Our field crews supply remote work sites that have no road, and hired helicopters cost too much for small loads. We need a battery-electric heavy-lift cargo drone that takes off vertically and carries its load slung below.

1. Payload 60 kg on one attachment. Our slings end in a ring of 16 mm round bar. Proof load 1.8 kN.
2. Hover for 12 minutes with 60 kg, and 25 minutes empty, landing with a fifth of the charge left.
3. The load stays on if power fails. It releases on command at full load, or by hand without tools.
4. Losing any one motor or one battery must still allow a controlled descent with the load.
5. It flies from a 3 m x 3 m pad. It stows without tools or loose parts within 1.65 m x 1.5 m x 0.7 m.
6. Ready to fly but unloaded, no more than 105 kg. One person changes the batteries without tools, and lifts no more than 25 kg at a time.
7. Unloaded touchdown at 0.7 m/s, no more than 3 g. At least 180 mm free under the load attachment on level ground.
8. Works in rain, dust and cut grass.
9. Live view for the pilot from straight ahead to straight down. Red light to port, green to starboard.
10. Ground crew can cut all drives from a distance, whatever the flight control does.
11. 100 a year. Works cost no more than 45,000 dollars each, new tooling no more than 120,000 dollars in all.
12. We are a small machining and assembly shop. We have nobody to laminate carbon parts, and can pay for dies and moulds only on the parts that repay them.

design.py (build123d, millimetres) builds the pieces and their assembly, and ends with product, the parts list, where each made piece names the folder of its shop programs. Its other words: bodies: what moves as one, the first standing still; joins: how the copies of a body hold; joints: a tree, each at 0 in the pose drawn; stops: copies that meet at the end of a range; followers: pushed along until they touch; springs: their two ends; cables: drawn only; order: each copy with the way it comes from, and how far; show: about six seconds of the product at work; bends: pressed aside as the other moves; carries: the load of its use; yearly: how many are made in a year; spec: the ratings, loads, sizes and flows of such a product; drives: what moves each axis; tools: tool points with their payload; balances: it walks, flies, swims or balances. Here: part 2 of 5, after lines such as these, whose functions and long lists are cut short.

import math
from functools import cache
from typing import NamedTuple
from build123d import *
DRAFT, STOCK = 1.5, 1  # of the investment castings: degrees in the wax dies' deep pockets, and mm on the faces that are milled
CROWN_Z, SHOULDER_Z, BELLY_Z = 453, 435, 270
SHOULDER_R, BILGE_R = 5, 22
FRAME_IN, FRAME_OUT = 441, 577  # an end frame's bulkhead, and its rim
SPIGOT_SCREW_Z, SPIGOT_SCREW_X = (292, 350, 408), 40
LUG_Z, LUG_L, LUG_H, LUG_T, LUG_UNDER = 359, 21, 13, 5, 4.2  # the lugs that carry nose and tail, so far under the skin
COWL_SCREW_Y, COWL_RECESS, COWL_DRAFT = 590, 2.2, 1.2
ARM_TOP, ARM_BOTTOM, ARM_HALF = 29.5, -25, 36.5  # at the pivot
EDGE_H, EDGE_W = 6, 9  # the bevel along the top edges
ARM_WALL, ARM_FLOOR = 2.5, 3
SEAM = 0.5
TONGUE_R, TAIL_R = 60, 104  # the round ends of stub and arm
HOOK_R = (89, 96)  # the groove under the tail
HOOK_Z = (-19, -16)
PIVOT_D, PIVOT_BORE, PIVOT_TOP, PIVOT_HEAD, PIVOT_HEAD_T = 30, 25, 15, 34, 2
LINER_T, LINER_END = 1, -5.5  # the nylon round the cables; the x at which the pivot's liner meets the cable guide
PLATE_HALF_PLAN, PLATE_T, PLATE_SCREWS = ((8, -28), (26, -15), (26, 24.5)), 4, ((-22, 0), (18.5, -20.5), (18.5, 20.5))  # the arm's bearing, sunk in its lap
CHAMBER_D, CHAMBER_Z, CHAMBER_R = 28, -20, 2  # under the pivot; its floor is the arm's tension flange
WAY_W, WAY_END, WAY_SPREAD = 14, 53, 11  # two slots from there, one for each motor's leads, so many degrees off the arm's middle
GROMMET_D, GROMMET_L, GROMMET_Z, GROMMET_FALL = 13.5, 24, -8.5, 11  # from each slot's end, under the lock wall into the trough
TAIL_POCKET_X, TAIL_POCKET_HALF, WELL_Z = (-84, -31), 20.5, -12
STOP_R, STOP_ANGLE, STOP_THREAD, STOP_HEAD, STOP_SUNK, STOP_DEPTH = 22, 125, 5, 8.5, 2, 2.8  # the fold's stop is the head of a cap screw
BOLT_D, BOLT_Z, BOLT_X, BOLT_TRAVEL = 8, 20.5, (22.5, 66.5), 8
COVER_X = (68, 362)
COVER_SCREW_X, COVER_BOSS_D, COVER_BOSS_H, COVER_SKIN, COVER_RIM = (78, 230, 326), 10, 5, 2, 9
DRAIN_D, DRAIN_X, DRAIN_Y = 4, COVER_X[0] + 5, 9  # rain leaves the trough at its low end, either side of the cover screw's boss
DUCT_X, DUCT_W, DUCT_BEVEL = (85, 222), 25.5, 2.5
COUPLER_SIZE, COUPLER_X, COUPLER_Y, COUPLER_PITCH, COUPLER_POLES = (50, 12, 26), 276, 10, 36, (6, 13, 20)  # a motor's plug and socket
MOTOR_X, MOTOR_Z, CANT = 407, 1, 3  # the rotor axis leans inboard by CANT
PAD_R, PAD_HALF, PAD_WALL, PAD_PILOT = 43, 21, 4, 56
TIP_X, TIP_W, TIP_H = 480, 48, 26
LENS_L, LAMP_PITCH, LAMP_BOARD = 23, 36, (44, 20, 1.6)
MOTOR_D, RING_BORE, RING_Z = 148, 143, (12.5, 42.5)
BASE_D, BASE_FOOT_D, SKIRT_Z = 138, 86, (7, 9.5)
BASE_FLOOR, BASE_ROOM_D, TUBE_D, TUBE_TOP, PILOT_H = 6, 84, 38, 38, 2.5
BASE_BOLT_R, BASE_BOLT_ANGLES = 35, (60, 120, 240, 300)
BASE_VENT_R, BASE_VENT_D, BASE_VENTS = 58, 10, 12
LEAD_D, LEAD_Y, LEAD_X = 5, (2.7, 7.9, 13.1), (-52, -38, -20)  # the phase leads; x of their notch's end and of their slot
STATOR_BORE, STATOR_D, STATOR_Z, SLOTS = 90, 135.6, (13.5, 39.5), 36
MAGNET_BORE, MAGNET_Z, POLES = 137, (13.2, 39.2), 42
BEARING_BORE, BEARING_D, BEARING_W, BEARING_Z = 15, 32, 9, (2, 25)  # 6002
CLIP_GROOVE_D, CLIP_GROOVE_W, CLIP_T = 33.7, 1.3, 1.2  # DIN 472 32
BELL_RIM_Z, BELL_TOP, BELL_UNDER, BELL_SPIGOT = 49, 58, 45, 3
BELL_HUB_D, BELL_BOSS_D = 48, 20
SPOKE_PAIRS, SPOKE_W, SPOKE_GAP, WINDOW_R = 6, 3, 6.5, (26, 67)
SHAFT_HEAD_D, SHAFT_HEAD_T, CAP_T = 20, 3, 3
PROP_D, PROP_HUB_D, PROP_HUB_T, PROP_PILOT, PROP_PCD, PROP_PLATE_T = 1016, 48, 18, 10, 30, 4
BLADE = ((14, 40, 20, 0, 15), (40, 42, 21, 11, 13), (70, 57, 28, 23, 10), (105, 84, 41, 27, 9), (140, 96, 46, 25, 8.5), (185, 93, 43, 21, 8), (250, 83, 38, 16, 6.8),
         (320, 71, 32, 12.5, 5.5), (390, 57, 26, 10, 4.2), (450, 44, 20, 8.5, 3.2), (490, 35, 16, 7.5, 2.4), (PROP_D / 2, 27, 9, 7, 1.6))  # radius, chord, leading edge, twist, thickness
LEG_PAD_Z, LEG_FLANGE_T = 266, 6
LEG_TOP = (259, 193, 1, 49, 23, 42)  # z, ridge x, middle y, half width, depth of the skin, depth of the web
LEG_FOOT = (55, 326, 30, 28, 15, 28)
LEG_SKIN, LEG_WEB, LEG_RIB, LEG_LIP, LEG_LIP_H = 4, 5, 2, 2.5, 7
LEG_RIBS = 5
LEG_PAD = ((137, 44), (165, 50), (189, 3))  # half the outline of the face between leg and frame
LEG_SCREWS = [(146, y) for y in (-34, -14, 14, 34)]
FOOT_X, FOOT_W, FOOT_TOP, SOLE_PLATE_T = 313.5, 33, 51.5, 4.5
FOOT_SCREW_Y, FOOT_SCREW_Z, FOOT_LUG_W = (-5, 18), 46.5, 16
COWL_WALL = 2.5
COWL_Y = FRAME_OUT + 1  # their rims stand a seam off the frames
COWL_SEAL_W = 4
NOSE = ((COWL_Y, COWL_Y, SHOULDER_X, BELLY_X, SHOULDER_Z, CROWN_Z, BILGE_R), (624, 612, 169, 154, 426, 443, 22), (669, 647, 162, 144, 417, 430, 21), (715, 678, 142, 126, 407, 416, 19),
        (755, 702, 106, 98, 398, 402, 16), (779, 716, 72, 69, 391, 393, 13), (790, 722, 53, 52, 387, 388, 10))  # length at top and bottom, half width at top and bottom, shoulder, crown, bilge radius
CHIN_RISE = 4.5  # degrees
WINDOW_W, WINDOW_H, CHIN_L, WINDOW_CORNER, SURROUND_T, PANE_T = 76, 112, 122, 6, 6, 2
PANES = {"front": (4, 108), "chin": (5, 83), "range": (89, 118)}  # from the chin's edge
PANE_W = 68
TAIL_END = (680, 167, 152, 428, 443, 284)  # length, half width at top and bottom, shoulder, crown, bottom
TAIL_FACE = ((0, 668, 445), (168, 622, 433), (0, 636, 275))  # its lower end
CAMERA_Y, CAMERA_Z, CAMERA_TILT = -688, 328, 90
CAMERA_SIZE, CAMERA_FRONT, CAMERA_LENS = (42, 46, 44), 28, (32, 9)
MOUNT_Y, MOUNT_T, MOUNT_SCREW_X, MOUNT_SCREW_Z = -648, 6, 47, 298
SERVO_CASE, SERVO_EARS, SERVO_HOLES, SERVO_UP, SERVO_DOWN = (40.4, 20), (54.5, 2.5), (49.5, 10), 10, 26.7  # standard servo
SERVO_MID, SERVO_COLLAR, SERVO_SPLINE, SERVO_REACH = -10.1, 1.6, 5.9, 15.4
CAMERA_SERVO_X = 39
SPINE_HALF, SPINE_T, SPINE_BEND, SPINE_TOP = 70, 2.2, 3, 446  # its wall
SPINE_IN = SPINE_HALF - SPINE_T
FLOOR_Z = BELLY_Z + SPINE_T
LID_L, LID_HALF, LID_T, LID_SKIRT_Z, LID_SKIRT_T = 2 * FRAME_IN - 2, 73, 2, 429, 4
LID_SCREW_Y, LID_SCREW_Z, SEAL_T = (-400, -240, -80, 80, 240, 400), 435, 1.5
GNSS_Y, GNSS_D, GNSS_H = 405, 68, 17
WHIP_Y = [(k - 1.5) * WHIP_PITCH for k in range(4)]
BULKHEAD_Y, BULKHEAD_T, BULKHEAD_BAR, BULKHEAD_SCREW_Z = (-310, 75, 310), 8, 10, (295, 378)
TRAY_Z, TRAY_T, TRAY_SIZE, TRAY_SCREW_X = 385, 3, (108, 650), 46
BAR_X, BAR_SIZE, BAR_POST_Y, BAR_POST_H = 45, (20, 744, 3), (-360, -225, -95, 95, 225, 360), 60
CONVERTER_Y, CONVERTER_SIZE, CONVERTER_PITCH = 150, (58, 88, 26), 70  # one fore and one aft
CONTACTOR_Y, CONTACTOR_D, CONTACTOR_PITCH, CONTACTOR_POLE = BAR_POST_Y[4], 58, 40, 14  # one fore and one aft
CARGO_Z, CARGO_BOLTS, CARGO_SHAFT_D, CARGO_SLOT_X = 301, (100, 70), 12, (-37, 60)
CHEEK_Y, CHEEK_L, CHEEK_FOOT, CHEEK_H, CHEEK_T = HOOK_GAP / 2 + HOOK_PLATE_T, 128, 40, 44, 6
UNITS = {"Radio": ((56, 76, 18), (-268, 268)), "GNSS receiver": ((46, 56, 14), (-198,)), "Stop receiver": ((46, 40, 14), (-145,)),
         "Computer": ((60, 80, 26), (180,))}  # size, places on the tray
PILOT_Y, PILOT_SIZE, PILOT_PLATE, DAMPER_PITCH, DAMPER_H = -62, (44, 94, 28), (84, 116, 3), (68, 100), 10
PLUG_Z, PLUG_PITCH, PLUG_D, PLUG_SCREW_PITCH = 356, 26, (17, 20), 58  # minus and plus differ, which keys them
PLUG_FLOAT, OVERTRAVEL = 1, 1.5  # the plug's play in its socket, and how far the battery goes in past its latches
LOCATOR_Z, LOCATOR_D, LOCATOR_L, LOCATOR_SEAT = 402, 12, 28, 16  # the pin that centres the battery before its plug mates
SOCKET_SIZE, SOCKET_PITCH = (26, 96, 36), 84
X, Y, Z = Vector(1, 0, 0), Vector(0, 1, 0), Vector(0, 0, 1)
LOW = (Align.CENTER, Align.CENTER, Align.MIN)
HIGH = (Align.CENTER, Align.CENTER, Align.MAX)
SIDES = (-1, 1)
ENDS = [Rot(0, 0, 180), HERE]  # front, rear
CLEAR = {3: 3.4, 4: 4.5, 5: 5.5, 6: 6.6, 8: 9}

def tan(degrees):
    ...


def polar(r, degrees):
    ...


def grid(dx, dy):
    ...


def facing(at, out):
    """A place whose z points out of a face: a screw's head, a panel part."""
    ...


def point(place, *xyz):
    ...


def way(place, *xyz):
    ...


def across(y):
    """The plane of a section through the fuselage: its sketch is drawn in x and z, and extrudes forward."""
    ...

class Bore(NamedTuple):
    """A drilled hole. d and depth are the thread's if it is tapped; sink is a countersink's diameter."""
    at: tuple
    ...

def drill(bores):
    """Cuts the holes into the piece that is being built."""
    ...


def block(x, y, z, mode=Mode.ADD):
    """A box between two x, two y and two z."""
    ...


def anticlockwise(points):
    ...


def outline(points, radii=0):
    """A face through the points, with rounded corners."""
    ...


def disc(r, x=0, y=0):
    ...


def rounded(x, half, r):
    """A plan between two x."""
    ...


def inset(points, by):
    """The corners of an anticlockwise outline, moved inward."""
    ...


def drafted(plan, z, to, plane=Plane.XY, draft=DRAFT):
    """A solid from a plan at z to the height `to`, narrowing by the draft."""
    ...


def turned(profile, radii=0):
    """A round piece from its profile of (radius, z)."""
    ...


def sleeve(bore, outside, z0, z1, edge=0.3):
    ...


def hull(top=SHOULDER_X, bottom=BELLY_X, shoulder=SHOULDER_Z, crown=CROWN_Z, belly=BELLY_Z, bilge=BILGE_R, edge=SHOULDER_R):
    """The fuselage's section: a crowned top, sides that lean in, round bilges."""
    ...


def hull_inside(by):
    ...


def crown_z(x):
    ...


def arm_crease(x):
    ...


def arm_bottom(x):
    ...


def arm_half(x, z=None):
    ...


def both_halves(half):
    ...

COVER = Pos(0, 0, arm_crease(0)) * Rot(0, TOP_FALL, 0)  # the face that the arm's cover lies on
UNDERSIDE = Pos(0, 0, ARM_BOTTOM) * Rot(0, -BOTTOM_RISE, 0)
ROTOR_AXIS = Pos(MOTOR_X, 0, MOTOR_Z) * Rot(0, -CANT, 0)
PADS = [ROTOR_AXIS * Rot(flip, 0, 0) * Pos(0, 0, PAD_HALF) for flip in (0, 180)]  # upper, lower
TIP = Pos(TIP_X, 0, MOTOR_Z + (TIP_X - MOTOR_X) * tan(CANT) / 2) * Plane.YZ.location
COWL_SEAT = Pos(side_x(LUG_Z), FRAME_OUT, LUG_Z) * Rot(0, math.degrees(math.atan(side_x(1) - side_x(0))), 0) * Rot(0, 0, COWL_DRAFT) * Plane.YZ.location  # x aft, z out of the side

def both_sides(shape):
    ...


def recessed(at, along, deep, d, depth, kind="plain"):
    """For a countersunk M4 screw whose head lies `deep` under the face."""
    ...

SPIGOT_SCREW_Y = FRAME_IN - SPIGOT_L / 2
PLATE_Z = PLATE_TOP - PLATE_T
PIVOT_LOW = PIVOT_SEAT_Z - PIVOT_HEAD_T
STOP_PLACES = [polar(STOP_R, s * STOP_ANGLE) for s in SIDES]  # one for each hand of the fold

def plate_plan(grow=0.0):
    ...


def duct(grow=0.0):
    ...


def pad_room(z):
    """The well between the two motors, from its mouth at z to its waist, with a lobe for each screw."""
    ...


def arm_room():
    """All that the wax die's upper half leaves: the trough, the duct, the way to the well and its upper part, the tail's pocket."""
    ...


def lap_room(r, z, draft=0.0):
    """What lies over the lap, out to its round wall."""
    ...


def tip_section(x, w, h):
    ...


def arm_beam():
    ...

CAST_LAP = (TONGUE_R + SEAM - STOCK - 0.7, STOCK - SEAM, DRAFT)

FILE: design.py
@cache
def arm_casting():
    """Parted along the crease and the lap, with stock on lap, pads and both ends; its upright walls have draft"""
    with BuildPart() as pad:
        add([drafted(disc(PAD_R + 0.3, MOTOR_X), arm_crease(MOTOR_X), to) for to in (-30, 30)])
        with Locations(ROTOR_AXIS):
            Box(120, 120, 2 * (PAD_HALF + STOCK), mode=Mode.INTERSECT)
    with BuildPart() as extent:
        add(drafted(disc(TAIL_R + STOCK + 0.7), 2, -30))
        block((0, MOTOR_X), (-50, 50), (-30, 40))
    with BuildPart() as arm:
        add(arm_beam())
        add(lap_room(*CAST_LAP), mode=Mode.SUBTRACT)
        add(extent.part, mode=Mode.INTERSECT)
        extrude(COVER * Plane.XZ.location * outline([(COVER_X[0], 0), (COVER_X[1], 0), (COVER_X[1] + 0.2, 12), (COVER_X[0] - 0.8, 12)]), 50, both=True, mode=Mode.SUBTRACT)
        add(pad.part)
        loft([tip_section(MOTOR_X + 15, TIP_W + 10, TIP_H + 2), tip_section(TIP_X + STOCK + 0.7, TIP_W, TIP_H)])
        extrude(Plane.XZ * outline([(TIP_X + STOCK + 0.6, arm_crease(TIP_X)), (TIP_X + 0.3, 40), (TIP_X + 9, 0), (TIP_X + 0.3, -40)]), 50, both=True, mode=Mode.SUBTRACT)
        add([arm_room(), pad_room(-26)], mode=Mode.SUBTRACT)
    return arm.part


def chamber_plan():
    """Under the pivot the cables turn, and part into two slots; a web stays between these."""
    with BuildSketch() as plan:
        Circle(CHAMBER_D / 2)
        with Locations(*[Rot(0, 0, s * WAY_SPREAD) * Pos(WAY_END / 2, 0) for s in SIDES]):
            SlotOverall(WAY_END, WAY_W)
        fillet([v for v in plan.vertices() if abs(math.hypot(v.X, v.Y) - CHAMBER_D / 2) < 0.01 and v.X > 0 and abs(v.Y) > 1], 25)
        fillet([v for v in plan.vertices() if abs(v.Y) < 0.01 and v.X > CHAMBER_D], 1)
    return plan.sketch


def arm_chamber():
    with BuildPart() as chamber:
        extrude(chamber_plan(), -CHAMBER_Z, dir=-Z)
        fillet(chamber.edges().group_by(Axis.Z)[0], CHAMBER_R)
    return chamber.part


def lap_pockets():
    """Each a floor's z and a plan: for the plate, and for the pivot's head."""
    return (PLATE_Z, plate_plan(0.3)), (PIVOT_LOW - 0.35, disc(PIVOT_HEAD / 2 + 0.5))


def tail_ring(inner, outer):
    """Part of a ring about the pivot, across the arm's tail."""
    with BuildSketch() as ring:
        Circle(outer)
        Circle(inner, mode=Mode.SUBTRACT)
        with Locations((-TAIL_R, 0)):
            Rectangle(100, 100, mode=Mode.INTERSECT)
    return ring.sketch


COVER_SCREW_SEAT = -COVER_BOSS_H - 19.5
COUPLER_SCREWS = [(COUPLER_X + dx, y) for dx, y in grid(COUPLER_PITCH, 2 * COUPLER_Y)]
PAD_BORES = [Bore((*polar(BASE_BOLT_R, a), 0), -Z, 6, 12, "tapped") for a in BASE_BOLT_ANGLES]
LAP_BORES = [Bore((*at, PLATE_Z), -Z, d, 9, "tapped") for d, places in ((4, PLATE_SCREWS), (STOP_THREAD, STOP_PLACES)) for at in places]
GROMMETS = [Rot(0, 0, s * WAY_SPREAD) * Pos(WAY_END - 4, 0, GROMMET_Z) * Rot(0, 90 + GROMMET_FALL, 0) for s in (1, -1)]  # for the upper and the lower motor; z toward the trough, x down
COUPLER_SCREW_BORES = [Bore((x, y, 0), Z, CLEAR[3], ARM_FLOOR + 0.5, sink=6.8).placed(UNDERSIDE) for x, y in COUPLER_SCREWS]
COVER_SCREW_BORES = [b.placed(COVER) for x in COVER_SCREW_X for below in [arm_crease(x) - arm_bottom(x) + 0.3] for b in recessed((x, 0, -below), Z, below + COVER_SCREW_SEAT, CLEAR[4], 20)]
DRAINS = [(sum(TAIL_POCKET_X) / 2, 0), (0, 0), *[(DRAIN_X, s * DRAIN_Y) for s in SIDES]]  # of the tail's pocket, the chamber and the trough
ARM_BORES = [
    *[Bore((x, y, 0), Z, DRAIN_D, CHAMBER_Z - ARM_BOTTOM + 0.5).placed(UNDERSIDE) for x, y in DRAINS],
    Bore((TONGUE_R, 0, BOLT_Z + 0.2), X, BOLT_D + 0.5, 10),  # the bolt only locks the fold: lap and catch carry the bending
    *[Bore((0, 0, -3), Z, GROMMET_D, GROMMET_L + 4, "pointed").placed(place) for place in GROMMETS],
    Bore((0, 0, 0), -Z, 16, TIP_X - MOTOR_X - PAD_R + PAD_WALL + 2).placed(TIP),
    *[Bore((s * LAMP_PITCH / 2, 0, 0), -Z, 3, 8, "tapped").placed(TIP) for s in SIDES]]


def make_arm():
    """Its floor, which flight puts in tension, has drains but no hatch: the cables' ways are cut from above."""
    with BuildPart() as arm:
        add(arm_casting())
        add(lap_room(TONGUE_R + SEAM, -SEAM), mode=Mode.SUBTRACT)
        block((TIP_X, TIP_X + 9), (-40, 40), (-30, 30), Mode.SUBTRACT)
        for z, ring in ((2, (TAIL_R, TAIL_R + 9)), (HOOK_Z[0], (HOOK_R[0], TAIL_R + 9)), (HOOK_Z[1], HOOK_R)):  # the tail's end, and its hook
            extrude(Plane.XY.offset(z) * tail_ring(*ring), -40, mode=Mode.SUBTRACT)
        for z, plan in lap_pockets():
            extrude(plan, -z, dir=-Z, mode=Mode.SUBTRACT)
        add(arm_chamber(), mode=Mode.SUBTRACT)
        with Locations(*PADS):
            Cylinder(PAD_R + 3, 2 * STOCK, align=LOW, mode=Mode.SUBTRACT)
            Cylinder(PAD_PILOT / 2, PILOT_H + 0.5, align=HIGH, mode=Mode.SUBTRACT)
        drill([*LAP_BORES, *COUPLER_SCREW_BORES, *COVER_SCREW_BORES, *ARM_BORES, *[b.placed(pad) for pad in PADS for b in PAD_BORES]])
    return arm.part


COVER_BORES = [Bore((x, 0, -COVER_BOSS_H), Z, 4, 6.8, "tapped") for x in COVER_SCREW_X]
COVER_BEVEL_H = EDGE_H - 1


def cover_corners(inward=0.0):
    return [(x, y) for y, x in both_halves([(arm_half(x) - inward, x) for x in (COVER_X[0] + 0.6, COVER_X[1] - 0.6)])]


def cover_pockets():
    """Between duct and pad the cover is thinned, over the motors' plugs."""
    return outline([(x, y) for y, x in both_halves([(arm_half(x) - COVER_RIM, x) for x in (COVER_SCREW_X[1] + 9, COVER_SCREW_X[2] - 9)])], 6.5)


def make_arm_cover():
    with BuildPart() as cover:
        rows = ((0, 0), (EDGE_H - COVER_BEVEL_H, 0), (EDGE_H, COVER_BEVEL_H / tan(30)))
        loft([Plane.XY.offset(z) * outline(cover_corners(inward)) for z, inward in rows], ruled=True)
        extrude(cover_pockets(), EDGE_H - COVER_SKIN, dir=Z, mode=Mode.SUBTRACT)
        with Locations(*[(x, 0) for x in COVER_SCREW_X]):
            Cylinder(COVER_BOSS_D / 2, COVER_BOSS_H, align=HIGH)
        extrude(Plane.XY.offset(-1) * duct(), 10, mode=Mode.SUBTRACT)
        loft([Plane.XY.offset(EDGE_H - DUCT_BEVEL) * duct(), Plane.XY.offset(EDGE_H + 1) * duct(DUCT_BEVEL + 1)], mode=Mode.SUBTRACT)
        drill(COVER_BORES)
    return cover.part


def make_arm_grommet():
    """Carries one motor's leads under the lock wall, clear of the hole's edges"""
    r = GROMMET_D / 2 - 0.2
    return turned([(r - LINER_T, 0), (r, 0), (r, GROMMET_L), (r - LINER_T, GROMMET_L)], (0.6, 0.3, 0.3, 0.6))


def tip_cap(length, size):
    """Lens or blank on an arm's tip; its screws pass through the lamp board."""
    with BuildPart() as cap:
        rows = ((0, TIP_W, TIP_H, 6), (4, TIP_W, TIP_H, 6), (length, *size, 4))
        for z, w, h, r in rows:
            with BuildSketch(Plane.XY.offset(z)):
                RectangleRounded(w, h, r)
        loft(ruled=True)
        with Locations(*[(s * LAMP_PITCH / 2, 0, 5) for s in SIDES]):
            Cylinder(3.2, 30, align=LOW, mode=Mode.SUBTRACT)
            Cylinder(CLEAR[3] / 2, 10, align=HIGH, mode=Mode.SUBTRACT)
    return cap.part


def lens():
    with BuildPart() as lens:
        add(tip_cap(LENS_L, (26, 13)))
        with BuildSketch():
            RectangleRounded(LAMP_BOARD[0] + 0.5, LAMP_BOARD[1] + 0.5, 4.2)
        extrude(amount=LAMP_BOARD[2], mode=Mode.SUBTRACT)
        for z, w, h in ((1, 26, 19), (LENS_L - 2.5, 21, 9)):
            with BuildSketch(Plane.XY.offset(z)):
                RectangleRounded(w, h, 3)
        loft(mode=Mode.SUBTRACT)
    return lens.part


def make_green_lens():
    return lens()


def make_red_lens():
    return lens()


def make_tip_blank():
    return tip_cap(9, (40, 18))


def bare_board(size, holes, corner):
    with BuildPart() as board:
        with BuildSketch():
            RectangleRounded(size[0], size[1], corner)
            with Locations(*holes):
                Circle(1.6, mode=Mode.SUBTRACT)
        extrude(amount=size[2])
    return board.part


LAMP_HOLES = [(s * LAMP_PITCH / 2, 0) for s in SIDES]


def make_lamp_board():
    return bare_board(LAMP_BOARD, LAMP_HOLES, 4)


# ======================================================================== Motors and propellers
BEARING_TOP = BEARING_Z[1] + BEARING_W
BASE_BORES = [
    *[Bore((*polar(BASE_BOLT_R, a), BASE_FLOOR), -Z, CLEAR[6], BASE_FLOOR + 1) for a in BASE_BOLT_ANGLES],
    *[Bore((*polar(BASE_VENT_R, (k + 0.5) * 360 / BASE_VENTS), SKIRT_Z[1]), -Z, BASE_VENT_D, SKIRT_Z[1]) for k in range(BASE_VENTS)]]


def base_outside():
    """From the pilot round to the top of the stator's seat."""
    pilot, seat = PAD_PILOT / 2 - 0.03, STATOR_BORE / 2 - 0.03
    return [(pilot - 0.5, -PILOT_H), (pilot, 0.5 - PILOT_H), (pilot, 0), (BASE_FOOT_D / 2, 0), (BASE_D / 2, SKIRT_Z[0]), (BASE_D / 2, SKIRT_Z[1]), (seat + 2, SKIRT_Z[1]),
            (seat + 2, STATOR_Z[0]), (seat, STATOR_Z[0]), (seat, TUBE_TOP - 0.8), (seat - 0.8, TUBE_TOP)]


def base_bore():
    r = BEARING_D / 2
    return [(r + 0.5, TUBE_TOP), (r, TUBE_TOP - 0.5), (r, BEARING_Z[0]), (r - 2, BEARING_Z[0]), (r - 2, -PILOT_H)]


def base_room():
    with BuildSketch() as room:
        Circle(BASE_ROOM_D / 2)
        Circle(TUBE_D / 2, mode=Mode.SUBTRACT)
    return room.sketch


def lead_ways():
    """The phase leads leave the coils' lower ends, away from the bell: the floor and plan of their notch in the stator's seat, and of their slot into the arm."""
    half = (LEAD_Y[2] - LEAD_Y[0] + LEAD_D) / 2 + 1
    return [(z, Pos(0, LEAD_Y[1]) * rounded(x, half, 4.5)) for z, x in ((BASE_FLOOR, (LEAD_X[0], LEAD_X[1] + 6)), (-PILOT_H - 0.5, LEAD_X[1:]))]


def make_motor_base():
    with BuildPart() as base:
        add(turned(base_outside() + base_bore()))
        extrude(Plane.XY.offset(BASE_FLOOR) * base_room(), TUBE_TOP, mode=Mode.SUBTRACT)
        for z, plan in lead_ways():
            extrude(Plane.XY.offset(z) * plan, TUBE_TOP - z, dir=Z, mode=Mode.SUBTRACT)
        with Locations((0, 0, BEARING_TOP)):
            Cylinder(CLIP_GROOVE_D / 2, CLIP_GROOVE_W, align=LOW, mode=Mode.SUBTRACT)
        drill(BASE_BORES)
    return base.part


def make_stator():
    """Laminated star with a coil on each tooth."""
    yoke, shoe, height = STATOR_BORE / 2 + 4, STATOR_D / 2 - 2, STATOR_Z[1] - STATOR_Z[0]
    with BuildPart() as coil_:
        with BuildSketch(Plane.YZ.offset(yoke - 1)):
            with Locations((0, sum(STATOR_Z) / 2)):
                SlotOverall(height + 7, 7.8, rotation=90)
        extrude(amount=shoe - yoke + 1.5)
    with BuildPart() as stator:
        with BuildSketch(Plane.XY.offset(STATOR_Z[0])):
            Circle(STATOR_D / 2)
            Circle(shoe, mode=Mode.SUBTRACT)
            with Locations(Rot(0, 0, 180 / SLOTS)), PolarLocations(shoe, SLOTS):
                Rectangle(8, 2, mode=Mode.SUBTRACT)
            Circle(yoke)
            Circle(STATOR_BORE / 2, mode=Mode.SUBTRACT)
        extrude(amount=height)
        with PolarLocations(0, SLOTS):
            add(coil_.part)
    return stator.part


def make_magnet_ring():
    """Arc magnets in their carrier."""
    with BuildPart() as magnets:
        with BuildSketch(Plane.XY.offset(MAGNET_Z[0])):
            Circle(RING_BORE / 2 - 0.03)
            Circle(MAGNET_BORE / 2, mode=Mode.SUBTRACT)
            with PolarLocations(MAGNET_BORE / 2, POLES):
                Rectangle(4.6, 1.4, mode=Mode.SUBTRACT)
        extrude(amount=MAGNET_Z[1] - MAGNET_Z[0])
    return magnets.part


def flux_ring_profile():
    return sleeve(RING_BORE, MOTOR_D, *RING_Z, 0.4)


def make_flux_ring():
    return turned(flux_ring_profile())


BELL_LOW = RING_Z[1] - BELL_SPIGOT
PROP_BOLTS = [polar(PROP_PCD / 2, 45 + 90 * k) for k in range(4)]
BELL_BORES = [Bore((*at, BELL_TOP), -Z, 5, BELL_TOP - BELL_UNDER + 2, "tapped through") for at in PROP_BOLTS]


def bell_outside():
    """From the boss that bears on the bearing, round the rim, to the propeller's seat."""
    r, spigot, boss = MOTOR_D / 2, RING_BORE / 2 - 0.04, BELL_BOSS_D / 2
    return [(boss - 0.4, BEARING_TOP), (boss, BEARING_TOP + 0.4), (boss, BELL_LOW), (spigot - 0.5, BELL_LOW), (spigot, BELL_LOW + 0.5), (spigot, RING_Z[1]), (r, RING_Z[1]),
            (r, BELL_RIM_Z - 1.5), (r - 2.5, BELL_RIM_Z + 1), (BELL_HUB_D / 2, BELL_TOP)]


def bell_bore():
    r, head = BEARING_BORE / 2 - 0.01, SHAFT_HEAD_D / 2 + 0.15
    return [(head, BELL_TOP), (head, BELL_TOP - SHAFT_HEAD_T), (r + 0.6, BELL_TOP - SHAFT_HEAD_T), (r, BELL_TOP - SHAFT_HEAD_T - 0.6), (r, BEARING_TOP)]


def bell_hollow():
    with BuildSketch() as hollow:
        Circle(MAGNET_BORE / 2)
        Circle(BELL_BOSS_D / 2, mode=Mode.SUBTRACT)
    return hollow.sketch


def bell_window():
    """The window between two pairs of spokes."""
    with BuildSketch() as window:
        Circle(WINDOW_R[1])
        Circle(WINDOW_R[0], mode=Mode.SUBTRACT)
        add(outline([(0, 0), polar(100, -180 / SPOKE_PAIRS), polar(100, 180 / SPOKE_PAIRS)]), mode=Mode.INTERSECT)
        with Locations(*[Rot(0, 0, s * 180 / SPOKE_PAIRS) for s in SIDES]):
            Rectangle(200, SPOKE_GAP + 2 * SPOKE_W, mode=Mode.SUBTRACT)
        fillet(window.vertices(), 3.5)
    return window.sketch


def bell_slot():
    """The slot between the two spokes of a pair."""
    with BuildSketch() as slot:
        with Locations(Rot(0, 0, 180 / SPOKE_PAIRS) * Pos(sum(WINDOW_R) / 2 + 1, 0)):
            SlotOverall(WINDOW_R[1] - WINDOW_R[0] - 2, SPOKE_GAP)
    return slot.sketch


def make_bell():
    with BuildPart() as bell:
        add(turned(bell_outside() + bell_bore()))
        extrude(Plane.XY.offset(BELL_UNDER) * bell_hollow(), -20, mode=Mode.SUBTRACT)
        openings = [bell_window(), bell_slot()]
        with BuildSketch(Plane.XY.offset(BELL_LOW)):
            with PolarLocations(0, SPOKE_PAIRS):
                add(openings)
        extrude(amount=30, mode=Mode.SUBTRACT)
        drill(BELL_BORES)
    return bell.part


SHAFT_D, SHAFT_LOW, SHAFT_TOP = BEARING_BORE + 0.006, BEARING_Z[0] + 0.5, BELL_TOP + 8  # k5; it ends short of the cap
SHAFT_BORES = [Bore((0, 0, SHAFT_LOW), Z, 6, 12, "tapped")]


def shaft_profile():
    r, head, pilot, seat = SHAFT_D / 2, SHAFT_HEAD_D / 2, PROP_PILOT / 2 - 0.02, BELL_TOP - SHAFT_HEAD_T
    return [(0, SHAFT_LOW), (r - 0.6, SHAFT_LOW), (r, SHAFT_LOW + 0.6), (r, seat), (head, seat), (head, BELL_TOP - 0.2), (pilot, BELL_TOP - 0.2), (pilot, SHAFT_TOP - 0.8), (pilot - 0.8, SHAFT_TOP), (0, SHAFT_TOP)]


def make_motor_shaft():
    """Its screw clamps bell, inner rings and spacer between head and cap, and carries no torque; its pilot centres the propeller."""
    with BuildPart() as shaft:
        add(turned(shaft_profile()))
        drill(SHAFT_BORES)
    return shaft.part


def shaft_cap_profile():
    return sleeve(CLEAR[6], BELL_BOSS_D, BEARING_Z[0] - CAP_T, BEARING_Z[0])


def make_shaft_cap():
    return turned(shaft_cap_profile())


def bearing_spacer_profile():
    return sleeve(BEARING_D - 4, BEARING_D - 0.1, BEARING_Z[0] + BEARING_W, BEARING_Z[1])


def make_bearing_spacer():
    return turned(bearing_spacer_profile())


def shaft_spacer_profile():
    return sleeve(BEARING_BORE + 0.1, 19, BEARING_Z[0] + BEARING_W, BEARING_Z[1])


def make_shaft_spacer():
    """Between the inner rings, so that the shaft's screw doesn't load the balls."""
    return turned(shaft_spacer_profile())


def make_bearing_inner_ring():
    return turned(sleeve(BEARING_BORE, 20.4, 0, BEARING_W))


def make_bearing_outer_ring():
    r = BEARING_D / 2
    return turned([(10.3, 0.3), (13.3, 0.3), (13.3, 0), (r - 0.3, 0), (r, 0.3), (r, BEARING_W - 0.3), (r - 0.3, BEARING_W), (13.3, BEARING_W), (13.3, BEARING_W - 0.3), (10.3, BEARING_W - 0.3)])


def make_circlip():
    with BuildPart() as clip:
        with BuildSketch():
            Circle(CLIP_GROOVE_D / 2)
            with Locations((0.7, 0)):
                Circle(CLIP_GROOVE_D / 2 - 2.5, mode=Mode.SUBTRACT)
            lugs = [polar(13.7, s * 24) for s in SIDES]
            with Locations(*lugs):
                Circle(2.3)
                Circle(1.1, mode=Mode.SUBTRACT)
            with Locations((15, 0)):
                Rectangle(10, 7.5, mode=Mode.SUBTRACT)
        extrude(amount=CLIP_T)
    return clip.part


def aerofoil(r, chord, lead, twist, thick):
    """A blade's section at radius r; the leading edge points to +y."""
    steps, camber = (0.01, 0.07, 0.2, 0.4, 0.65, 0.85, 1), 0.04 * chord * min(r / 140, 1)
    def skin(side):
        half = [5 * thick * (0.297 * math.sqrt(t) - 0.126 * t - 0.352 * t ** 2 + 0.284 * t ** 3 - 0.101 * t ** 4) + 0.25 * t for t in steps]
        return [(lead - t * chord, 4 * camber * t * (1 - t) + side * h) for t, h in zip(steps, half)]
    with BuildSketch() as section:
        with BuildLine():
            Spline(*skin(1)[::-1], (lead, 0), *skin(-1))
            Line(skin(-1)[-1], skin(1)[-1])
        make_face()
    return Plane.YZ.offset(r) * section.sketch.rotate(Axis.Z, twist)

@cache
def make_propeller_ccw():
    """Carbon, 40 x 13 inches; turns anticlockwise seen from above."""
    with BuildPart() as blade:
        loft([aerofoil(*row) for row in BLADE])
    with BuildPart() as propeller:
        Cylinder(PROP_HUB_D / 2, PROP_HUB_T)
        with PolarLocations(0, 2):
            add(blade.part)
        drill([Bore((0, 0, 15), -Z, PROP_PILOT, 30), *[Bore((*at, 15), -Z, 5.3, 30) for at in PROP_BOLTS]])
    return propeller.part


def make_propeller_cw():
    with BuildPart() as propeller:
        add(make_propeller_ccw().mirror(Plane.XZ))
    return propeller.part


def propeller_plate_plan():
    with BuildSketch() as plan:
        Circle(PROP_HUB_D / 2 - 1)
        Circle(PROP_PILOT / 2, mode=Mode.SUBTRACT)
        with Locations(*PROP_BOLTS):
            Circle(CLEAR[5] / 2, mode=Mode.SUBTRACT)
    return plan.sketch


def make_propeller_plate():
    with BuildPart() as plate:
        extrude(propeller_plate_plan(), PROP_PLATE_T)
    return plate.part


COUPLER_BORES = [Bore((s * COUPLER_PITCH / 2, 0, 0), Z, 3, 6.5) for s in SIDES]


def make_motor_coupler():
    """A keyed plug in its socket. The crimped contacts pass the pivot singly, and click into their housing"""
    length, width, height = COUPLER_SIZE
    with BuildPart() as coupler:
        Box(*COUPLER_SIZE, align=LOW)
        chamfer(coupler.edges().filter_by(Axis.X).group_by(Axis.Z)[-1], 2)
        with Locations(*[(0, s * width / 2, height / 2) for s in SIDES]):
            Box(1, 1.6, height, mode=Mode.SUBTRACT)
        drill(COUPLER_BORES)
    return coupler.part


# ======================================================================== Legs and feet
def leg_row(z):
    t = (z - LEG_FOOT[0]) / (LEG_TOP[0] - LEG_FOOT[0])
    return [a + (b - a) * t for a, b in zip(LEG_FOOT, LEG_TOP)]


def leg_edge(z):
    """The x of the skin's edges: the wax die parts there."""
    row = leg_row(z)
    return row[1] - row[4]


def leg_loft(half_section, *rows):
    """Along the leg; half_section gives (across, depth under the ridge) from a row's half width and depths."""
    with BuildPart() as solid:
        loft([Plane.XY.offset(z) * outline([(x - deep, y + v) for v, deep in both_halves(half_section(*sizes))]) for z, x, y, *sizes in rows], ruled=True)
    return solid.part


def polygon_at(corners, x_of):
    """A face through corners in y and z, on the plane whose x is a function of z."""
    return Face(Wire.make_polygon([(x_of(z), y, z) for y, z in corners]))


def leg_pockets():
    """Seen from inboard: a zigzag of ribs ahead of the web, a ladder behind it."""
    low, high = LEG_FOOT[0] + 1, LEG_TOP[0] - 0.5
    step, rib, lean = (high - low) / LEG_RIBS, LEG_RIB / 2, Vector(leg_edge(1) - leg_edge(0), 0, 1)
    def at(z, side, out):
        row = leg_row(z)
        return row[2] + side * (row[3] - LEG_LIP + rib if out else LEG_WEB / 2 - rib), z * lean.length
    knees = [low + min(max(k, 0), LEG_RIBS) * step for k in range(-1, LEG_RIBS + 2)]
    rungs = [low, *[low + (k + 0.6) * step * 0.92 for k in range(LEG_RIBS)], high]
    cells = [[at(knees[k], -1, k % 2 == 1), at(knees[k + 1], -1, k % 2 == 0), at(knees[k + 2], -1, k % 2 == 1)] for k in range(LEG_RIBS + 1)]
    cells += [[at(a, 1, False), at(a, 1, True), at(b, 1, True), at(b, 1, False)] for a, b in zip(rungs, rungs[1:])]
    pockets = []
    for cell in cells:
        mouth, floor = (Plane((leg_edge(0) + x, 0, 0), Y, Y.cross(lean)) * outline(inset(anticlockwise(cell), rib + by), 2.5) for x, by in ((-LEG_LIP_H - 15, 0), (22, 1.1)))
        pockets.append(Solid.make_loft([mouth.wire(), floor.wire()], ruled=True))
    return pockets


SOLE = ((-36, FOOT_TOP - 10), (-11, FOOT_TOP), (37, FOOT_TOP))  # the face between leg and foot, from the foot's middle
FOOT = Pos(FOOT_X, LEG_FOOT[2], 0)


def leg_end(corners, width):
    """A bar across the leg's foot, drafted both ways from the wax die's parting."""
    corners = anticlockwise([(y + LEG_FOOT[2], z) for y, z in corners])
    inner, outer = (polygon_at(inset(corners, 0.02 * width), lambda z: FOOT_X + s * width / 2) for s in SIDES)
    return Solid.make_loft([face.wire() for face in (inner, polygon_at(corners, leg_edge), outer)], ruled=True)


def sole_plate():
    return leg_end([*SOLE, *[(y, z + SOLE_PLATE_T) for y, z in SOLE[::-1]]], FOOT_W)


def foot_lug(grow=0.0):
    (front, rear), low, high = (y + s * (5.5 + grow) for y, s in zip(FOOT_SCREW_Y, SIDES)), FOOT_SCREW_Z - 4 - grow, FOOT_TOP + 2
    return leg_end([(front, high), (front, low + 2), (front + 2, low), (rear - 2, low), (rear, low + 2), (rear, high)], FOOT_LUG_W + 2 * grow)


@cache
def leg_hollow():
    with BuildPart() as hollow:
        add(leg_loft(lambda half, skin, web: [(3, LEG_SKIN), (half, skin + LEG_SKIN), (half, 70)], leg_row(FOOT_TOP), leg_row(LEG_PAD_Z)))
        add(Compound(leg_pockets()), mode=Mode.INTERSECT)
    return hollow.part


@cache
def leg_casting():
    """All walls along x have draft"""
    (inner, narrow), (edge, wide), (ridge, _) = LEG_PAD
    with BuildPart() as leg:
        add(leg_loft(lambda half, skin, web: [(3, 0), (half, skin), (half - 0.3, skin + LEG_LIP_H), (LEG_WEB / 2 + 2, web - 3), (LEG_WEB / 2 - 0.5, web)],
                     leg_row(SOLE[0][1]), LEG_TOP, (LEG_PAD_Z, ridge, 0, wide, ridge - edge, LEG_TOP[5] - 4)))
        under = [(y + LEG_FOOT[2], z + SOLE_PLATE_T / 2) for y, z in SOLE]
        extrude(Plane.YZ * outline([*under, (under[2][0], 0), (under[0][0], 0)]), 400, dir=X, mode=Mode.SUBTRACT)
        add(leg_hollow(), mode=Mode.SUBTRACT)
        loft([Plane.YZ.offset(x) * outline(both_halves([(half, z), (half, LEG_PAD_Z)])) for x, half, z in ((inner, narrow, LEG_TOP[0] + 0.5), (edge - 1, wide - 2, LEG_TOP[0] - 0.2))], ruled=True)
        add([sole_plate(), foot_lug()])
    return leg.part


LEG_SEAT_Z = LEG_PAD_Z - LEG_FLANGE_T
LEG_BORES = [*[Bore((x, y, LEG_PAD_Z), -Z, CLEAR[6], LEG_FLANGE_T + 1.5) for x, y in LEG_SCREWS], *[Bore((x, y, LEG_SEAT_Z - 1), Z, 11, 1, "flat") for x, y in LEG_SCREWS],
             *[Bore((FOOT_LUG_W / 2, y, FOOT_SCREW_Z), -X, 4.3, FOOT_LUG_W + 1).placed(FOOT) for y in FOOT_SCREW_Y]]


@cache
def make_port_leg():
    with BuildPart() as leg:
        add(leg_casting())
        drill(LEG_BORES)
    return leg.part


def make_starboard_leg():
    with BuildPart() as leg:
        add(make_port_leg().mirror(Plane.YZ))
    return leg.part


FOOT_SEAT, FOOT_DRAFT = 11.5, 0.6  # screw heads and nuts lie this far from the foot's middle
FOOT_OUTSIDE = ([(SOLE[0][0] + 1.5, SOLE[0][1] + 1.4), (SOLE[1][0], FOOT_TOP + 1.4), (36, FOOT_TOP + 1.4), (39.5, 49.5), (50, 33), (64.5, 17), (76, 20.5), (85, 17), (85, 0), (5, 0), (-13, 18)],
                (0, 0, 0, 4, 60, 5, 8, 7, 10, 22, 60))  # corners and radii
FOOT_HOLLOWS = (([(-27, 41), (-13, 46.5), (-13, 37.5), (10, 36), (23.5, 11.5), (48, 4.5), (7, 4.5), (-9.5, 21)], (1.5, 2, 3, 21, 24, 0.6, 18, 55)),
                ([(10, 40), (27, 40), (28, 47), (35.7, 47), (46.2, 30.5), (63, 11.8), (76, 15.8), (80.5, 14), (80.5, 4.5), (56, 4.5), (51, 8.3), (27, 15.7), (15.5, 35.5)],
                 (0.6, 2.5, 3, 3.5, 64, 9.5, 3.5, 3, 5.5, 2, 6, 19, 25)))
TREAD = [(-5, 9.5), (-0.5, 5.5), (4.5, 2.4), (10, 0.4), *[(y, 0) for y in range(16, 77, 6)]]


def foot_plan():
    with BuildSketch() as plan:
        add(outline(*FOOT_OUTSIDE))
        add([outline(*hollow) for hollow in FOOT_HOLLOWS], mode=Mode.SUBTRACT)
        with Locations(*TREAD):
            Circle(1, mode=Mode.SUBTRACT)
    return plan.sketch


def foot_slots():
    """The slot down the front and the middle leaf, and the notch over it."""
    with BuildPart() as slots:
        for z, length, width, end in ((17.5, 23, 6, 42), (42, 14, 4, -27)):
            with BuildSketch(across(-70)):
                with Locations((0, z)):
                    SlotOverall(length, width, rotation=90)
            extrude(amount=-70 - end)
    return slots.part


def foot_seat():
    """The leg's sole plate and its lug."""
    return [FOOT.inverse() * sole_plate(), FOOT.inverse() * foot_lug(0.5)]


def make_foot():
    """Three S-shaped leaves between a cap and a treaded sole, its toe pointing aft. Polyurethane of 74 Shore D, 40 N/mm: a touchdown at 0.7 m/s takes 17 mm, and stays under 3 g."""
    with BuildPart() as foot:
        add([drafted(foot_plan(), 0, s * FOOT_W / 2, Plane.YZ, FOOT_DRAFT) for s in SIDES])
        add([foot_slots(), *foot_seat()], mode=Mode.SUBTRACT)
        drill([Bore((FOOT_W, y, FOOT_SCREW_Z), -X, 4.3, 2 * FOOT_W) for y in FOOT_SCREW_Y])
        drill([Bore((s * (FOOT_SEAT + 3), y, FOOT_SCREW_Z), s * X, 8.5, 10) for y in FOOT_SCREW_Y for s in SIDES])
        for s in SIDES:  # either side takes a head or holds a nut
            with BuildSketch(Plane.YZ.offset(s * FOOT_SEAT)):
                with Locations(*[(y, FOOT_SCREW_Z) for y in FOOT_SCREW_Y]):
                    RegularPolygon(3.65, 6, major_radius=False)
            extrude(amount=3 * s, mode=Mode.SUBTRACT)
    return foot.part


# ======================================================================== Nose, camera and tail
def chin_z(length):
    return BELLY_Z + (length - COWL_Y) * tan(CHIN_RISE)


CHIN_EDGE = Vector(0, -NOSE[-1][1], chin_z(NOSE[-1][1]))
FACE_UP = (Vector(0, -NOSE[-1][0], NOSE[-1][5]) - CHIN_EDGE).normalized()
NOSE_FACE = Plane(CHIN_EDGE, X, X.cross(FACE_UP)).location  # y up the face, z outward
CHIN = Plane(CHIN_EDGE, -X, (0, -tan(CHIN_RISE), -1)).location  # y aft, z outward


@cache
def nose_body(wall=0.0):
    """Lofted through sections that fan out from the frame's rim to the window's face."""
    sections = []
    for k, (top_l, low_l, top, bottom, shoulder, crown, bilge) in enumerate(NOSE):
        before, after = NOSE[max(k - 1, 0)], NOSE[min(k + 1, len(NOSE) - 1)]
        steep, floor = (math.hypot(1, (before[2] - after[2]) / (after[1] - before[1])), 1.1) if k < len(NOSE) - 1 else (0.6, 0.5)
        low = Vector(0, -low_l, chin_z(low_l))
        up = (Vector(0, -top_l, crown) - low).normalized()
        plane = Plane(low, X, X.cross(up))
        if wall and k in (0, len(NOSE) - 1):
            plane = plane.offset(-wall)
        height = lambda z: (z - low.Z) / up.Z
        sections.append(plane * hull(top - wall * steep, bottom - wall * steep, height(shoulder - wall * 1.3), height(crown - wall * 1.3), wall * floor / up.Z, bilge - wall, SHOULDER_R - wall))
    with BuildPart() as body:
        loft(sections)
    return body.part


WINDOW = Plane(CHIN_EDGE, X, way(NOSE_FACE, 0, 0, 1) + way(CHIN, 0, 0, 1)).location  # z out of the chin's edge, y toward the crown
WINDOW_SLOPE = way(WINDOW, 0, 0, 1).get_angle(way(CHIN, 0, 0, 1))
WINDOW_Y = (-polar(CHIN_L, WINDOW_SLOPE)[0], polar(WINDOW_H, WINDOW_SLOPE)[0])


def window_plate(width, front, chin, depth, under=0.0):
    """A plate that wraps round the chin's edge, from `under` to `depth` below the skin."""
    def corner(d):
        return point(WINDOW, 0, 0, -d / math.cos(math.radians(WINDOW_SLOPE)))
    rim = [corner(under), point(NOSE_FACE, 0, front, -under), point(NOSE_FACE, 0, front, -depth), corner(depth), point(CHIN, 0, chin, -depth), point(CHIN, 0, chin, -under)]
    with BuildPart() as plate:
        extrude(Plane.YZ * outline([(p.Y, p.Z) for p in rim]), width / 2, both=True)
    return plate.part


def window(grow, depth, under):
    """The opening in the nose, or what fills it."""
    with BuildPart() as opening:
        add(window_plate(WINDOW_W + 9, WINDOW_H + 9, CHIN_L + 9, depth, under))
        extrude(WINDOW * rounded((WINDOW_Y[0] - grow, WINDOW_Y[1] + grow), WINDOW_W / 2 + grow, WINDOW_CORNER + grow).rotate(Axis.Z, 90), 80, both=True, mode=Mode.INTERSECT)
    return opening.part


def cowl_pads():
    """Inside nose or tail, where the frame's lugs lie; drawn for the tail."""
    with BuildPart() as pad:
        extrude(COWL_SEAT * Pos(0, 0, -LUG_UNDER) * outline([(x, y) for y, x in both_halves([(11.5, -1), (13, 70)])]), 6, dir=X)
    return both_sides(pad.part)


def cowl_recess(reach=8):
    """The arrow-shaped seat of a cowl's screw."""
    x = COWL_SCREW_Y - FRAME_OUT
    with BuildPart() as recess:
        extrude(COWL_SEAT * Pos(0, 0, -COWL_RECESS) * outline([(x - 5, -10), (x + 13, 0), (x - 5, 10)]), reach, dir=X)
    return recess.part


COWL_BORE = Bore((COWL_SCREW_Y - FRAME_OUT, 0, -COWL_RECESS), -Z, CLEAR[4], LUG_UNDER - COWL_RECESS + 0.5).placed(COWL_SEAT)
COWL_BORES = [COWL_BORE, COWL_BORE.mirrored()]


def cowl_room(body, end):
    with BuildPart() as room:
        add(body(COWL_WALL))
        add([end * pad for pad in cowl_pads()], mode=Mode.SUBTRACT)
    return room.part


def cowl_moulding(body, end):
    """A shell that is open toward the frame."""
    with BuildPart() as shell:
        add(body())
        add([cowl_room(body, end), *[end * recess for recess in both_sides(cowl_recess())]], mode=Mode.SUBTRACT)
    return shell.part


def cowl_seal_plan():
    with BuildSketch() as plan:
        add(hull())
        add(hull_inside(COWL_SEAL_W), mode=Mode.SUBTRACT)
    return plan.sketch


def make_cowl_seal():
    """Closed-cell foam, stuck to an end frame's rim and squeezed by a third under nose or tail"""
    with BuildPart() as seal:
        extrude(cowl_seal_plan(), SEAL_T, dir=Z)
    return seal.part


def make_nose():
    with BuildPart() as nose:
        add(cowl_moulding(nose_body, ENDS[0]))
        add(window(0, SURROUND_T, -2), mode=Mode.SUBTRACT)
        drill([b.placed(ENDS[0]) for b in COWL_BORES])
    return nose.part


def pane_plan(name, grow=0.0):
    with BuildSketch() as plan:
        with Locations((0, sum(PANES[name]) / 2)):
            RectangleRounded(PANE_W + 2 * grow, PANES[name][1] - PANES[name][0] + 2 * grow, 4 + grow)
    return plan.sketch


PANE_PLACES = {"front": NOSE_FACE, "chin": CHIN, "range": CHIN}


def make_window_surround():
    """Glued into the nose from inside, by its flange; its two posts carry the camera's mount."""
    with BuildPart() as surround:
        add(window_plate(WINDOW_W + 10, WINDOW_H + 2, CHIN_L + 8, SURROUND_T))
        for s in SIDES:
            block((s * (MOUNT_SCREW_X - 7), s * (MOUNT_SCREW_X + 6)), (MOUNT_Y - 14, MOUNT_Y), (BELLY_Z, MOUNT_SCREW_Z + 6))
        add(nose_body(COWL_WALL), mode=Mode.INTERSECT)
        add(window(-0.25, SURROUND_T - 0.5, 0))
        for name, place in PANE_PLACES.items():
            extrude(place * pane_plan(name, 0.3), -PANE_T, mode=Mode.SUBTRACT)
            extrude(place * pane_plan(name, -2.5), -SURROUND_T - 0.2, mode=Mode.SUBTRACT)
        drill([Bore((s * MOUNT_SCREW_X, MOUNT_Y, MOUNT_SCREW_Z), -Y, 2.3, 11) for s in SIDES])
    return surround.part


def pane(name):
    with BuildPart() as glass:
        extrude(pane_plan(name), PANE_T)
    return glass.part


def make_front_pane():
    return pane("front")


def make_chin_pane():
    return pane("chin")


def make_range_pane():
    return pane("range")


def tail_face(s=1):
    apex, corner, low = (Vector(s * x, y, z) for x, y, z in TAIL_FACE)
    return Plane(apex, (corner - apex).normalized(), (corner - apex).cross(low - apex) * s)


KEY_SWITCH = tail_face().location * Pos(70, 75, 0)


def tail_body(wall=0.0):
    length, top, bottom, shoulder, crown, belly = TAIL_END
    with BuildPart() as body:
        loft([across(COWL_Y - wall / 10) * (hull_inside(wall) if wall else hull()),
              across(length) * hull(top - wall, bottom - wall, shoulder - wall, crown - wall, belly + wall, BILGE_R - wall, SHOULDER_R - wall)])
        for s in SIDES:
            split(bisect_by=tail_face(s).offset(-wall), keep=Keep.BOTTOM)
    return body.part


KEY_BORE = Bore((0, 0, 0), -Z, 19.5, COWL_WALL + 0.5).placed(KEY_SWITCH)


def make_tail():
    with BuildPart() as tail:
        add(cowl_moulding(tail_body, ENDS[1]))
        drill([*COWL_BORES, KEY_BORE])
    return tail.part


CAMERA = Pos(0, CAMERA_Y, CAMERA_Z)
CAMERA_BACK = CAMERA_SIZE[1] - CAMERA_FRONT
CAMERA_BORES = [Bore((s * 13, CAMERA_BACK, 0), -Y, 3, 6) for s in SIDES]
CAMERA_SERVO = CAMERA * Plane((CAMERA_SERVO_X, 0, 0), -Y, -X).location
SERVO_SCREWS = [(SERVO_MID + x, y) for x, y in grid(*SERVO_HOLES)]
CRADLE_HALF = CAMERA_SIZE[0] / 2 + 6
RANGEFINDER = Pos(0, MOUNT_Y + MOUNT_T, 303)


def make_camera():
    with BuildPart() as camera:
        with BuildSketch(Plane.XZ.offset(-CAMERA_BACK)):
            RectangleRounded(CAMERA_SIZE[0], CAMERA_SIZE[2], 7)
        extrude(amount=CAMERA_SIZE[1])
        r, long = CAMERA_LENS[0] / 2, CAMERA_LENS[1]
        with Locations(facing((0, -CAMERA_FRONT, 0), -Y)):
            add(turned([(0, 0), (r, 0), (r, long - 1), (r - 1, long), (r - 3, long), (r - 4, long - 2), (r - 7, long - 2), (r - 8, long - 4), (4, long - 2.6), (0, long - 2.2)]))
        drill(CAMERA_BORES)
    return camera.part


def make_camera_cradle():
    """Tilts with the camera: the servo's spline is pressed into one side, a pin bonded into the other"""
    half = CAMERA_SIZE[0] / 2 + 0.3
    with BuildPart() as cradle:
        with BuildSketch(Plane.YZ):
            Circle(9)
            add(outline([(0, -9), (CAMERA_BACK + 3, -14), (CAMERA_BACK + 3, 14), (0, 9)]))
        extrude(amount=CRADLE_HALF, both=True)
        block((-half, half), (-20, CAMERA_BACK), (-20, 20), Mode.SUBTRACT)
        drill([*[Bore((b.at[0], CAMERA_BACK, 0), Y, CLEAR[3], 4) for b in CAMERA_BORES], Bore((0, CAMERA_BACK, 0), Y, 9, 4),
               Bore((-CRADLE_HALF, 0, 0), X, 4.1, 6)])
        extrude(CAMERA.inverse() * CAMERA_SERVO * Pos(0, 0, SERVO_REACH + 0.2) * outline(spline_corners(-0.02)), 5, dir=X, mode=Mode.SUBTRACT)
    return cradle.part


def make_camera_mount():
    """Carries camera, servo and rangefinder, and shades the window"""
    ear = CAMERA_SERVO_X - SERVO_EARS[1]
    cheek = outline([(CAMERA_Y - 22, CAMERA_Z - 18), (MOUNT_Y + 1, 291), (MOUNT_Y + 1, 392), (CAMERA_Y - 55, 385), (CAMERA_Y - 55, 370)], (6, 0, 0, 4, 4))
    with BuildPart() as mount:
        block((-MOUNT_SCREW_X - 6, MOUNT_SCREW_X + 6), (MOUNT_Y, MOUNT_Y + MOUNT_T), (291, 312))
        block((-CRADLE_HALF - 5.5, ear), (MOUNT_Y, MOUNT_Y + 2.5), (291, 392))
        extrude(Plane.YZ.offset(ear) * cheek, -7)
        extrude(Plane.YZ.offset(-CRADLE_HALF - 0.5) * cheek, -5)
        extrude(Plane.YZ.offset(ear) * outline([(MOUNT_Y + 1, 390), (MOUNT_Y + 1, 392), (CAMERA_Y - 51, 385.3), (CAMERA_Y - 51, 383.3)]), -ear - CRADLE_HALF - 5.5)
        with Locations(CAMERA_SERVO * Pos(SERVO_MID, 0, 6)):
            Box(SERVO_CASE[0] + 0.5, SERVO_CASE[1] + 0.5, 12, mode=Mode.SUBTRACT)
        drill([*[Bore((x, y, SERVO_EARS[1]), Z, 2.3, 7).placed(CAMERA_SERVO) for x, y in SERVO_SCREWS], Bore((-CRADLE_HALF, CAMERA_Y, CAMERA_Z), -X, 4.4, 8),
               *[Bore((s * MOUNT_SCREW_X, MOUNT_Y, MOUNT_SCREW_Z), Y, 3.2, MOUNT_T) for s in SIDES], Bore((0, MOUNT_Y, 345), Y, 14, 4),
               *[Bore((s * 23, 0, 0), -Y, 2.3, MOUNT_T).placed(RANGEFINDER) for s in SIDES]])
    return mount.part


def make_rangefinder():
    with BuildPart() as lidar:
        block((-18, 18), (0, 36), (-11, 11))
        fillet(lidar.edges().filter_by(Axis.Y), 3)
        block((-27, 27), (0, 3.5), (-5, 5))
        with Locations(*[(s * 8, 23, -11) for s in SIDES]):
            Cylinder(6.5, 4, align=HIGH)
        drill([Bore((s * 23, 0, 0), Y, 3.2, 4) for s in SIDES])
    return lidar.part


def make_servo_case():
    with BuildPart() as case:
        with BuildSketch(Plane.XY.offset(-SERVO_DOWN)):
            with Locations((SERVO_MID, 0)):
                RectangleRounded(*SERVO_CASE, 1)
        extrude(amount=SERVO_DOWN + SERVO_UP)
        with BuildSketch():
            with Locations((SERVO_MID, 0)):
                RectangleRounded(SERVO_EARS[0], SERVO_CASE[1], 1.6)
            with Locations(*SERVO_SCREWS):
                Circle(2.1, mode=Mode.SUBTRACT)
        extrude(amount=SERVO_EARS[1])
        with Locations((0, 0, SERVO_UP)):
            Cylinder(6.5, SERVO_COLLAR, align=LOW)
        drill([Bore((0, 0, SERVO_UP + SERVO_COLLAR), -Z, SERVO_SPLINE + 0.1, 2)])
    return case.part


def spline_corners(grow=0.0):
    """The servo's 25-tooth output."""
    return [polar(SERVO_SPLINE / 2 + grow - 0.3 * (k % 2), k * 7.2) for k in range(50)]


def make_servo_output():
    with BuildPart() as output:
        with Locations((0, 0, SERVO_UP + SERVO_COLLAR)):
            Cylinder(SERVO_SPLINE / 2, 2, align=HIGH)
        extrude(Plane.XY.offset(SERVO_UP + SERVO_COLLAR) * outline(spline_corners()), SERVO_REACH - SERVO_UP - SERVO_COLLAR)
    return output.part


# ======================================================================== Spine
CARGO_BOLT_PLACES = grid(*CARGO_BOLTS)
BAR_POSTS = [(s * BAR_X, y) for s in SIDES for y in BAR_POST_Y]
CONVERTER_SCREWS = [(0, end * CONVERTER_Y + s * CONVERTER_PITCH / 2) for end in SIDES for s in SIDES]
CONTACTOR_SCREWS = [(0, end * CONTACTOR_Y + s * CONTACTOR_PITCH / 2) for end in SIDES for s in SIDES]
SPIGOT_FLOOR_SCREWS = grid(2 * SPIGOT_SCREW_X, 2 * SPIGOT_SCREW_Y)
SPIGOT_WALL_SCREWS = [(s * SPIGOT_SCREW_Y, z) for s in SIDES for z in SPIGOT_SCREW_Z]
BULKHEAD_SCREWS = [(y, z) for y in BULKHEAD_Y for z in BULKHEAD_SCREW_Z]
LID_SCREWS = [(y, LID_SCREW_Z) for y in LID_SCREW_Y]
SOCKET_SCREWS = [(s * SOCKET_PITCH / 2, PLUG_Z) for s in SIDES]
PLUG_PINS = [(s * PLUG_PITCH / 2, d) for s, d in zip(SIDES, PLUG_D)]  # on the port side, plus lies aft; the starboard side is the same, turned round
PLUG_SCREW_Y = [s * PLUG_SCREW_PITCH / 2 for s in SIDES]
FLOOR_HOLES = ((CLEAR[8], CARGO_BOLT_PLACES + BAR_POSTS), (CLEAR[6], SPIGOT_FLOOR_SCREWS), (CLEAR[4], CONVERTER_SCREWS + CONTACTOR_SCREWS))
WALL_HOLES = ((CLEAR[6], SPIGOT_WALL_SCREWS), (CLEAR[4], BULKHEAD_SCREWS + LID_SCREWS + SOCKET_SCREWS), (LOCATOR_SEAT, [(0, LOCATOR_Z)]))
PLUG_HOLES = [*[(y, d + 2 * PLUG_FLOAT + 1) for y, d in PLUG_PINS], *[(y, 10) for y in PLUG_SCREW_Y]]  # for the pins and for the screws' heads
SPINE_BORES = [*[Bore((x, y, BELLY_Z), Z, d, SPINE_T + 0.5) for d, places in FLOOR_HOLES for x, y in places],
               *[Bore((s * SPINE_HALF, y, z), -s * X, d, SPINE_T + 0.5) for s in SIDES for d, places in WALL_HOLES for y, z in places],
               *[Bore((s * SPINE_HALF, s * y, PLUG_Z), -s * X, d, SPINE_T + 0.5) for s in SIDES for y, d in PLUG_HOLES]]


def cargo_slot():
    """The hook hangs through it; it lies across the floor, between the feet of the hook's cheeks."""
    return rounded((CARGO_SLOT_X[0] - 3, CARGO_SLOT_X[1] + 3), CHEEK_Y + 0.3, 3)


def spine_section():
    big = SPINE_BEND + SPINE_T
    return outline(both_halves([(SPINE_HALF, BELLY_Z), (SPINE_HALF, SPINE_TOP), (SPINE_IN, SPINE_TOP), (SPINE_IN, FLOOR_Z)]), (big, 0, 0, SPINE_BEND, SPINE_BEND, 0, 0, big))


def make_spine():
    """An extruded channel between the batteries; lid and bulkheads close it to a box."""
    with BuildPart() as spine:
        extrude(across(0) * spine_section(), FRAME_IN, both=True)
        extrude(Plane.XY.offset(BELLY_Z) * cargo_slot(), SPINE_T, dir=Z, mode=Mode.SUBTRACT)
        drill(SPINE_BORES)
    return spine.part


LID_UNDER = CROWN_Z - LID_T - 0.5  # a flat land inside, for the antennas' nuts
LID_BORES = [*[Bore((s * SPINE_IN, y, z), -s * X, 4, LID_SKIRT_T + 2, "tapped through") for y, z in LID_SCREWS for s in SIDES],
             *[Bore((0, y, CROWN_Z), -Z, 6.5, 5) for y in WHIP_Y], *[Bore((0, s * GNSS_Y, CROWN_Z), -Z, 12.5, 5) for s in SIDES]]


def lid_section():
    skirt, land = SPINE_IN - 0.1, 14
    with BuildSketch() as section:
        with BuildLine():
            ThreePointArc(*[(x, crown_z(x)) for x in (-LID_HALF, 0, LID_HALF)])
            for s in SIDES:
                inner = [(s * x, crown_z(x) - LID_T) for x in (skirt - LID_SKIRT_T - 1.5, 40, land + 1)]
                Polyline((s * LID_HALF, crown_z(LID_HALF)), (s * LID_HALF, SPINE_TOP), (s * skirt, SPINE_TOP), (s * skirt, LID_SKIRT_Z), (s * (skirt - LID_SKIRT_T), LID_SKIRT_Z), (s * (skirt - LID_SKIRT_T), SPINE_TOP), inner[0])
                ThreePointArc(*inner)
                Polyline(inner[-1], (s * land, LID_UNDER), (0, LID_UNDER))
        make_face()
    return section.sketch


def make_spine_lid():
    """An extruded profile; its screws lie hidden behind the batteries."""
    with BuildPart() as lid:
        extrude(across(0) * lid_section(), LID_L / 2, both=True)
        drill(LID_BORES)
    return lid.part


def seal_plan():
    with BuildSketch() as plan:
        add(hull())
        add(outline(both_halves([(LID_HALF, SPINE_TOP), (LID_HALF, CROWN_Z + 1)])), mode=Mode.INTERSECT)
        add(outline(both_halves([(SPINE_IN - 0.5, LID_SKIRT_Z), (SPINE_IN - 0.5, SPINE_TOP + 1)])))
    return plan.sketch


def make_lid_seal():
    """Closed-cell foam, stuck to each end of the lid and squeezed by a third against the end frame"""
    with BuildPart() as seal:
        extrude(seal_plan(), SEAL_T, dir=Z)
    return seal.part


BULKHEAD_HALF = SPINE_IN - 0.1
BULKHEAD_BORES = [*[Bore((s * BULKHEAD_HALF, z, BULKHEAD_T / 2), -s * X, 4, 7.5, "tapped") for z in BULKHEAD_SCREW_Z for s in SIDES],
                  *[Bore((s * TRAY_SCREW_X, TRAY_Z, BULKHEAD_T / 2), -Y, 4, BULKHEAD_BAR + 2, "tapped through") for s in SIDES]]


def bulkhead_plan():
    low, inner = FLOOR_Z + 0.3, BULKHEAD_HALF - BULKHEAD_BAR - 1
    with BuildSketch() as plan:
        add(outline(both_halves([(BULKHEAD_HALF, low), (BULKHEAD_HALF, TRAY_Z)]), (5, 1, 1, 5)))
        add(outline(both_halves([(inner, low + BULKHEAD_BAR), (inner, TRAY_Z - BULKHEAD_BAR)]), 8), mode=Mode.SUBTRACT)
    return plan.sketch


def make_bulkhead():
    with BuildPart() as bulkhead:
        extrude(bulkhead_plan(), BULKHEAD_T, dir=Z)
        drill(BULKHEAD_BORES)
    return bulkhead.part


def unit_ears(size):
    return [(s * (size[0] / 2 + 6), 0) for s in SIDES]


TRAY_TOP = TRAY_Z + TRAY_T
TRAY_SCREWS = [(s * TRAY_SCREW_X, y) for y in BULKHEAD_Y for s in SIDES]
UNIT_SCREWS = [(x, y + at) for size, places in UNITS.values() for at in places for x, y in unit_ears(size)]
DAMPERS = [(x, PILOT_Y + y) for x, y in grid(*DAMPER_PITCH)]
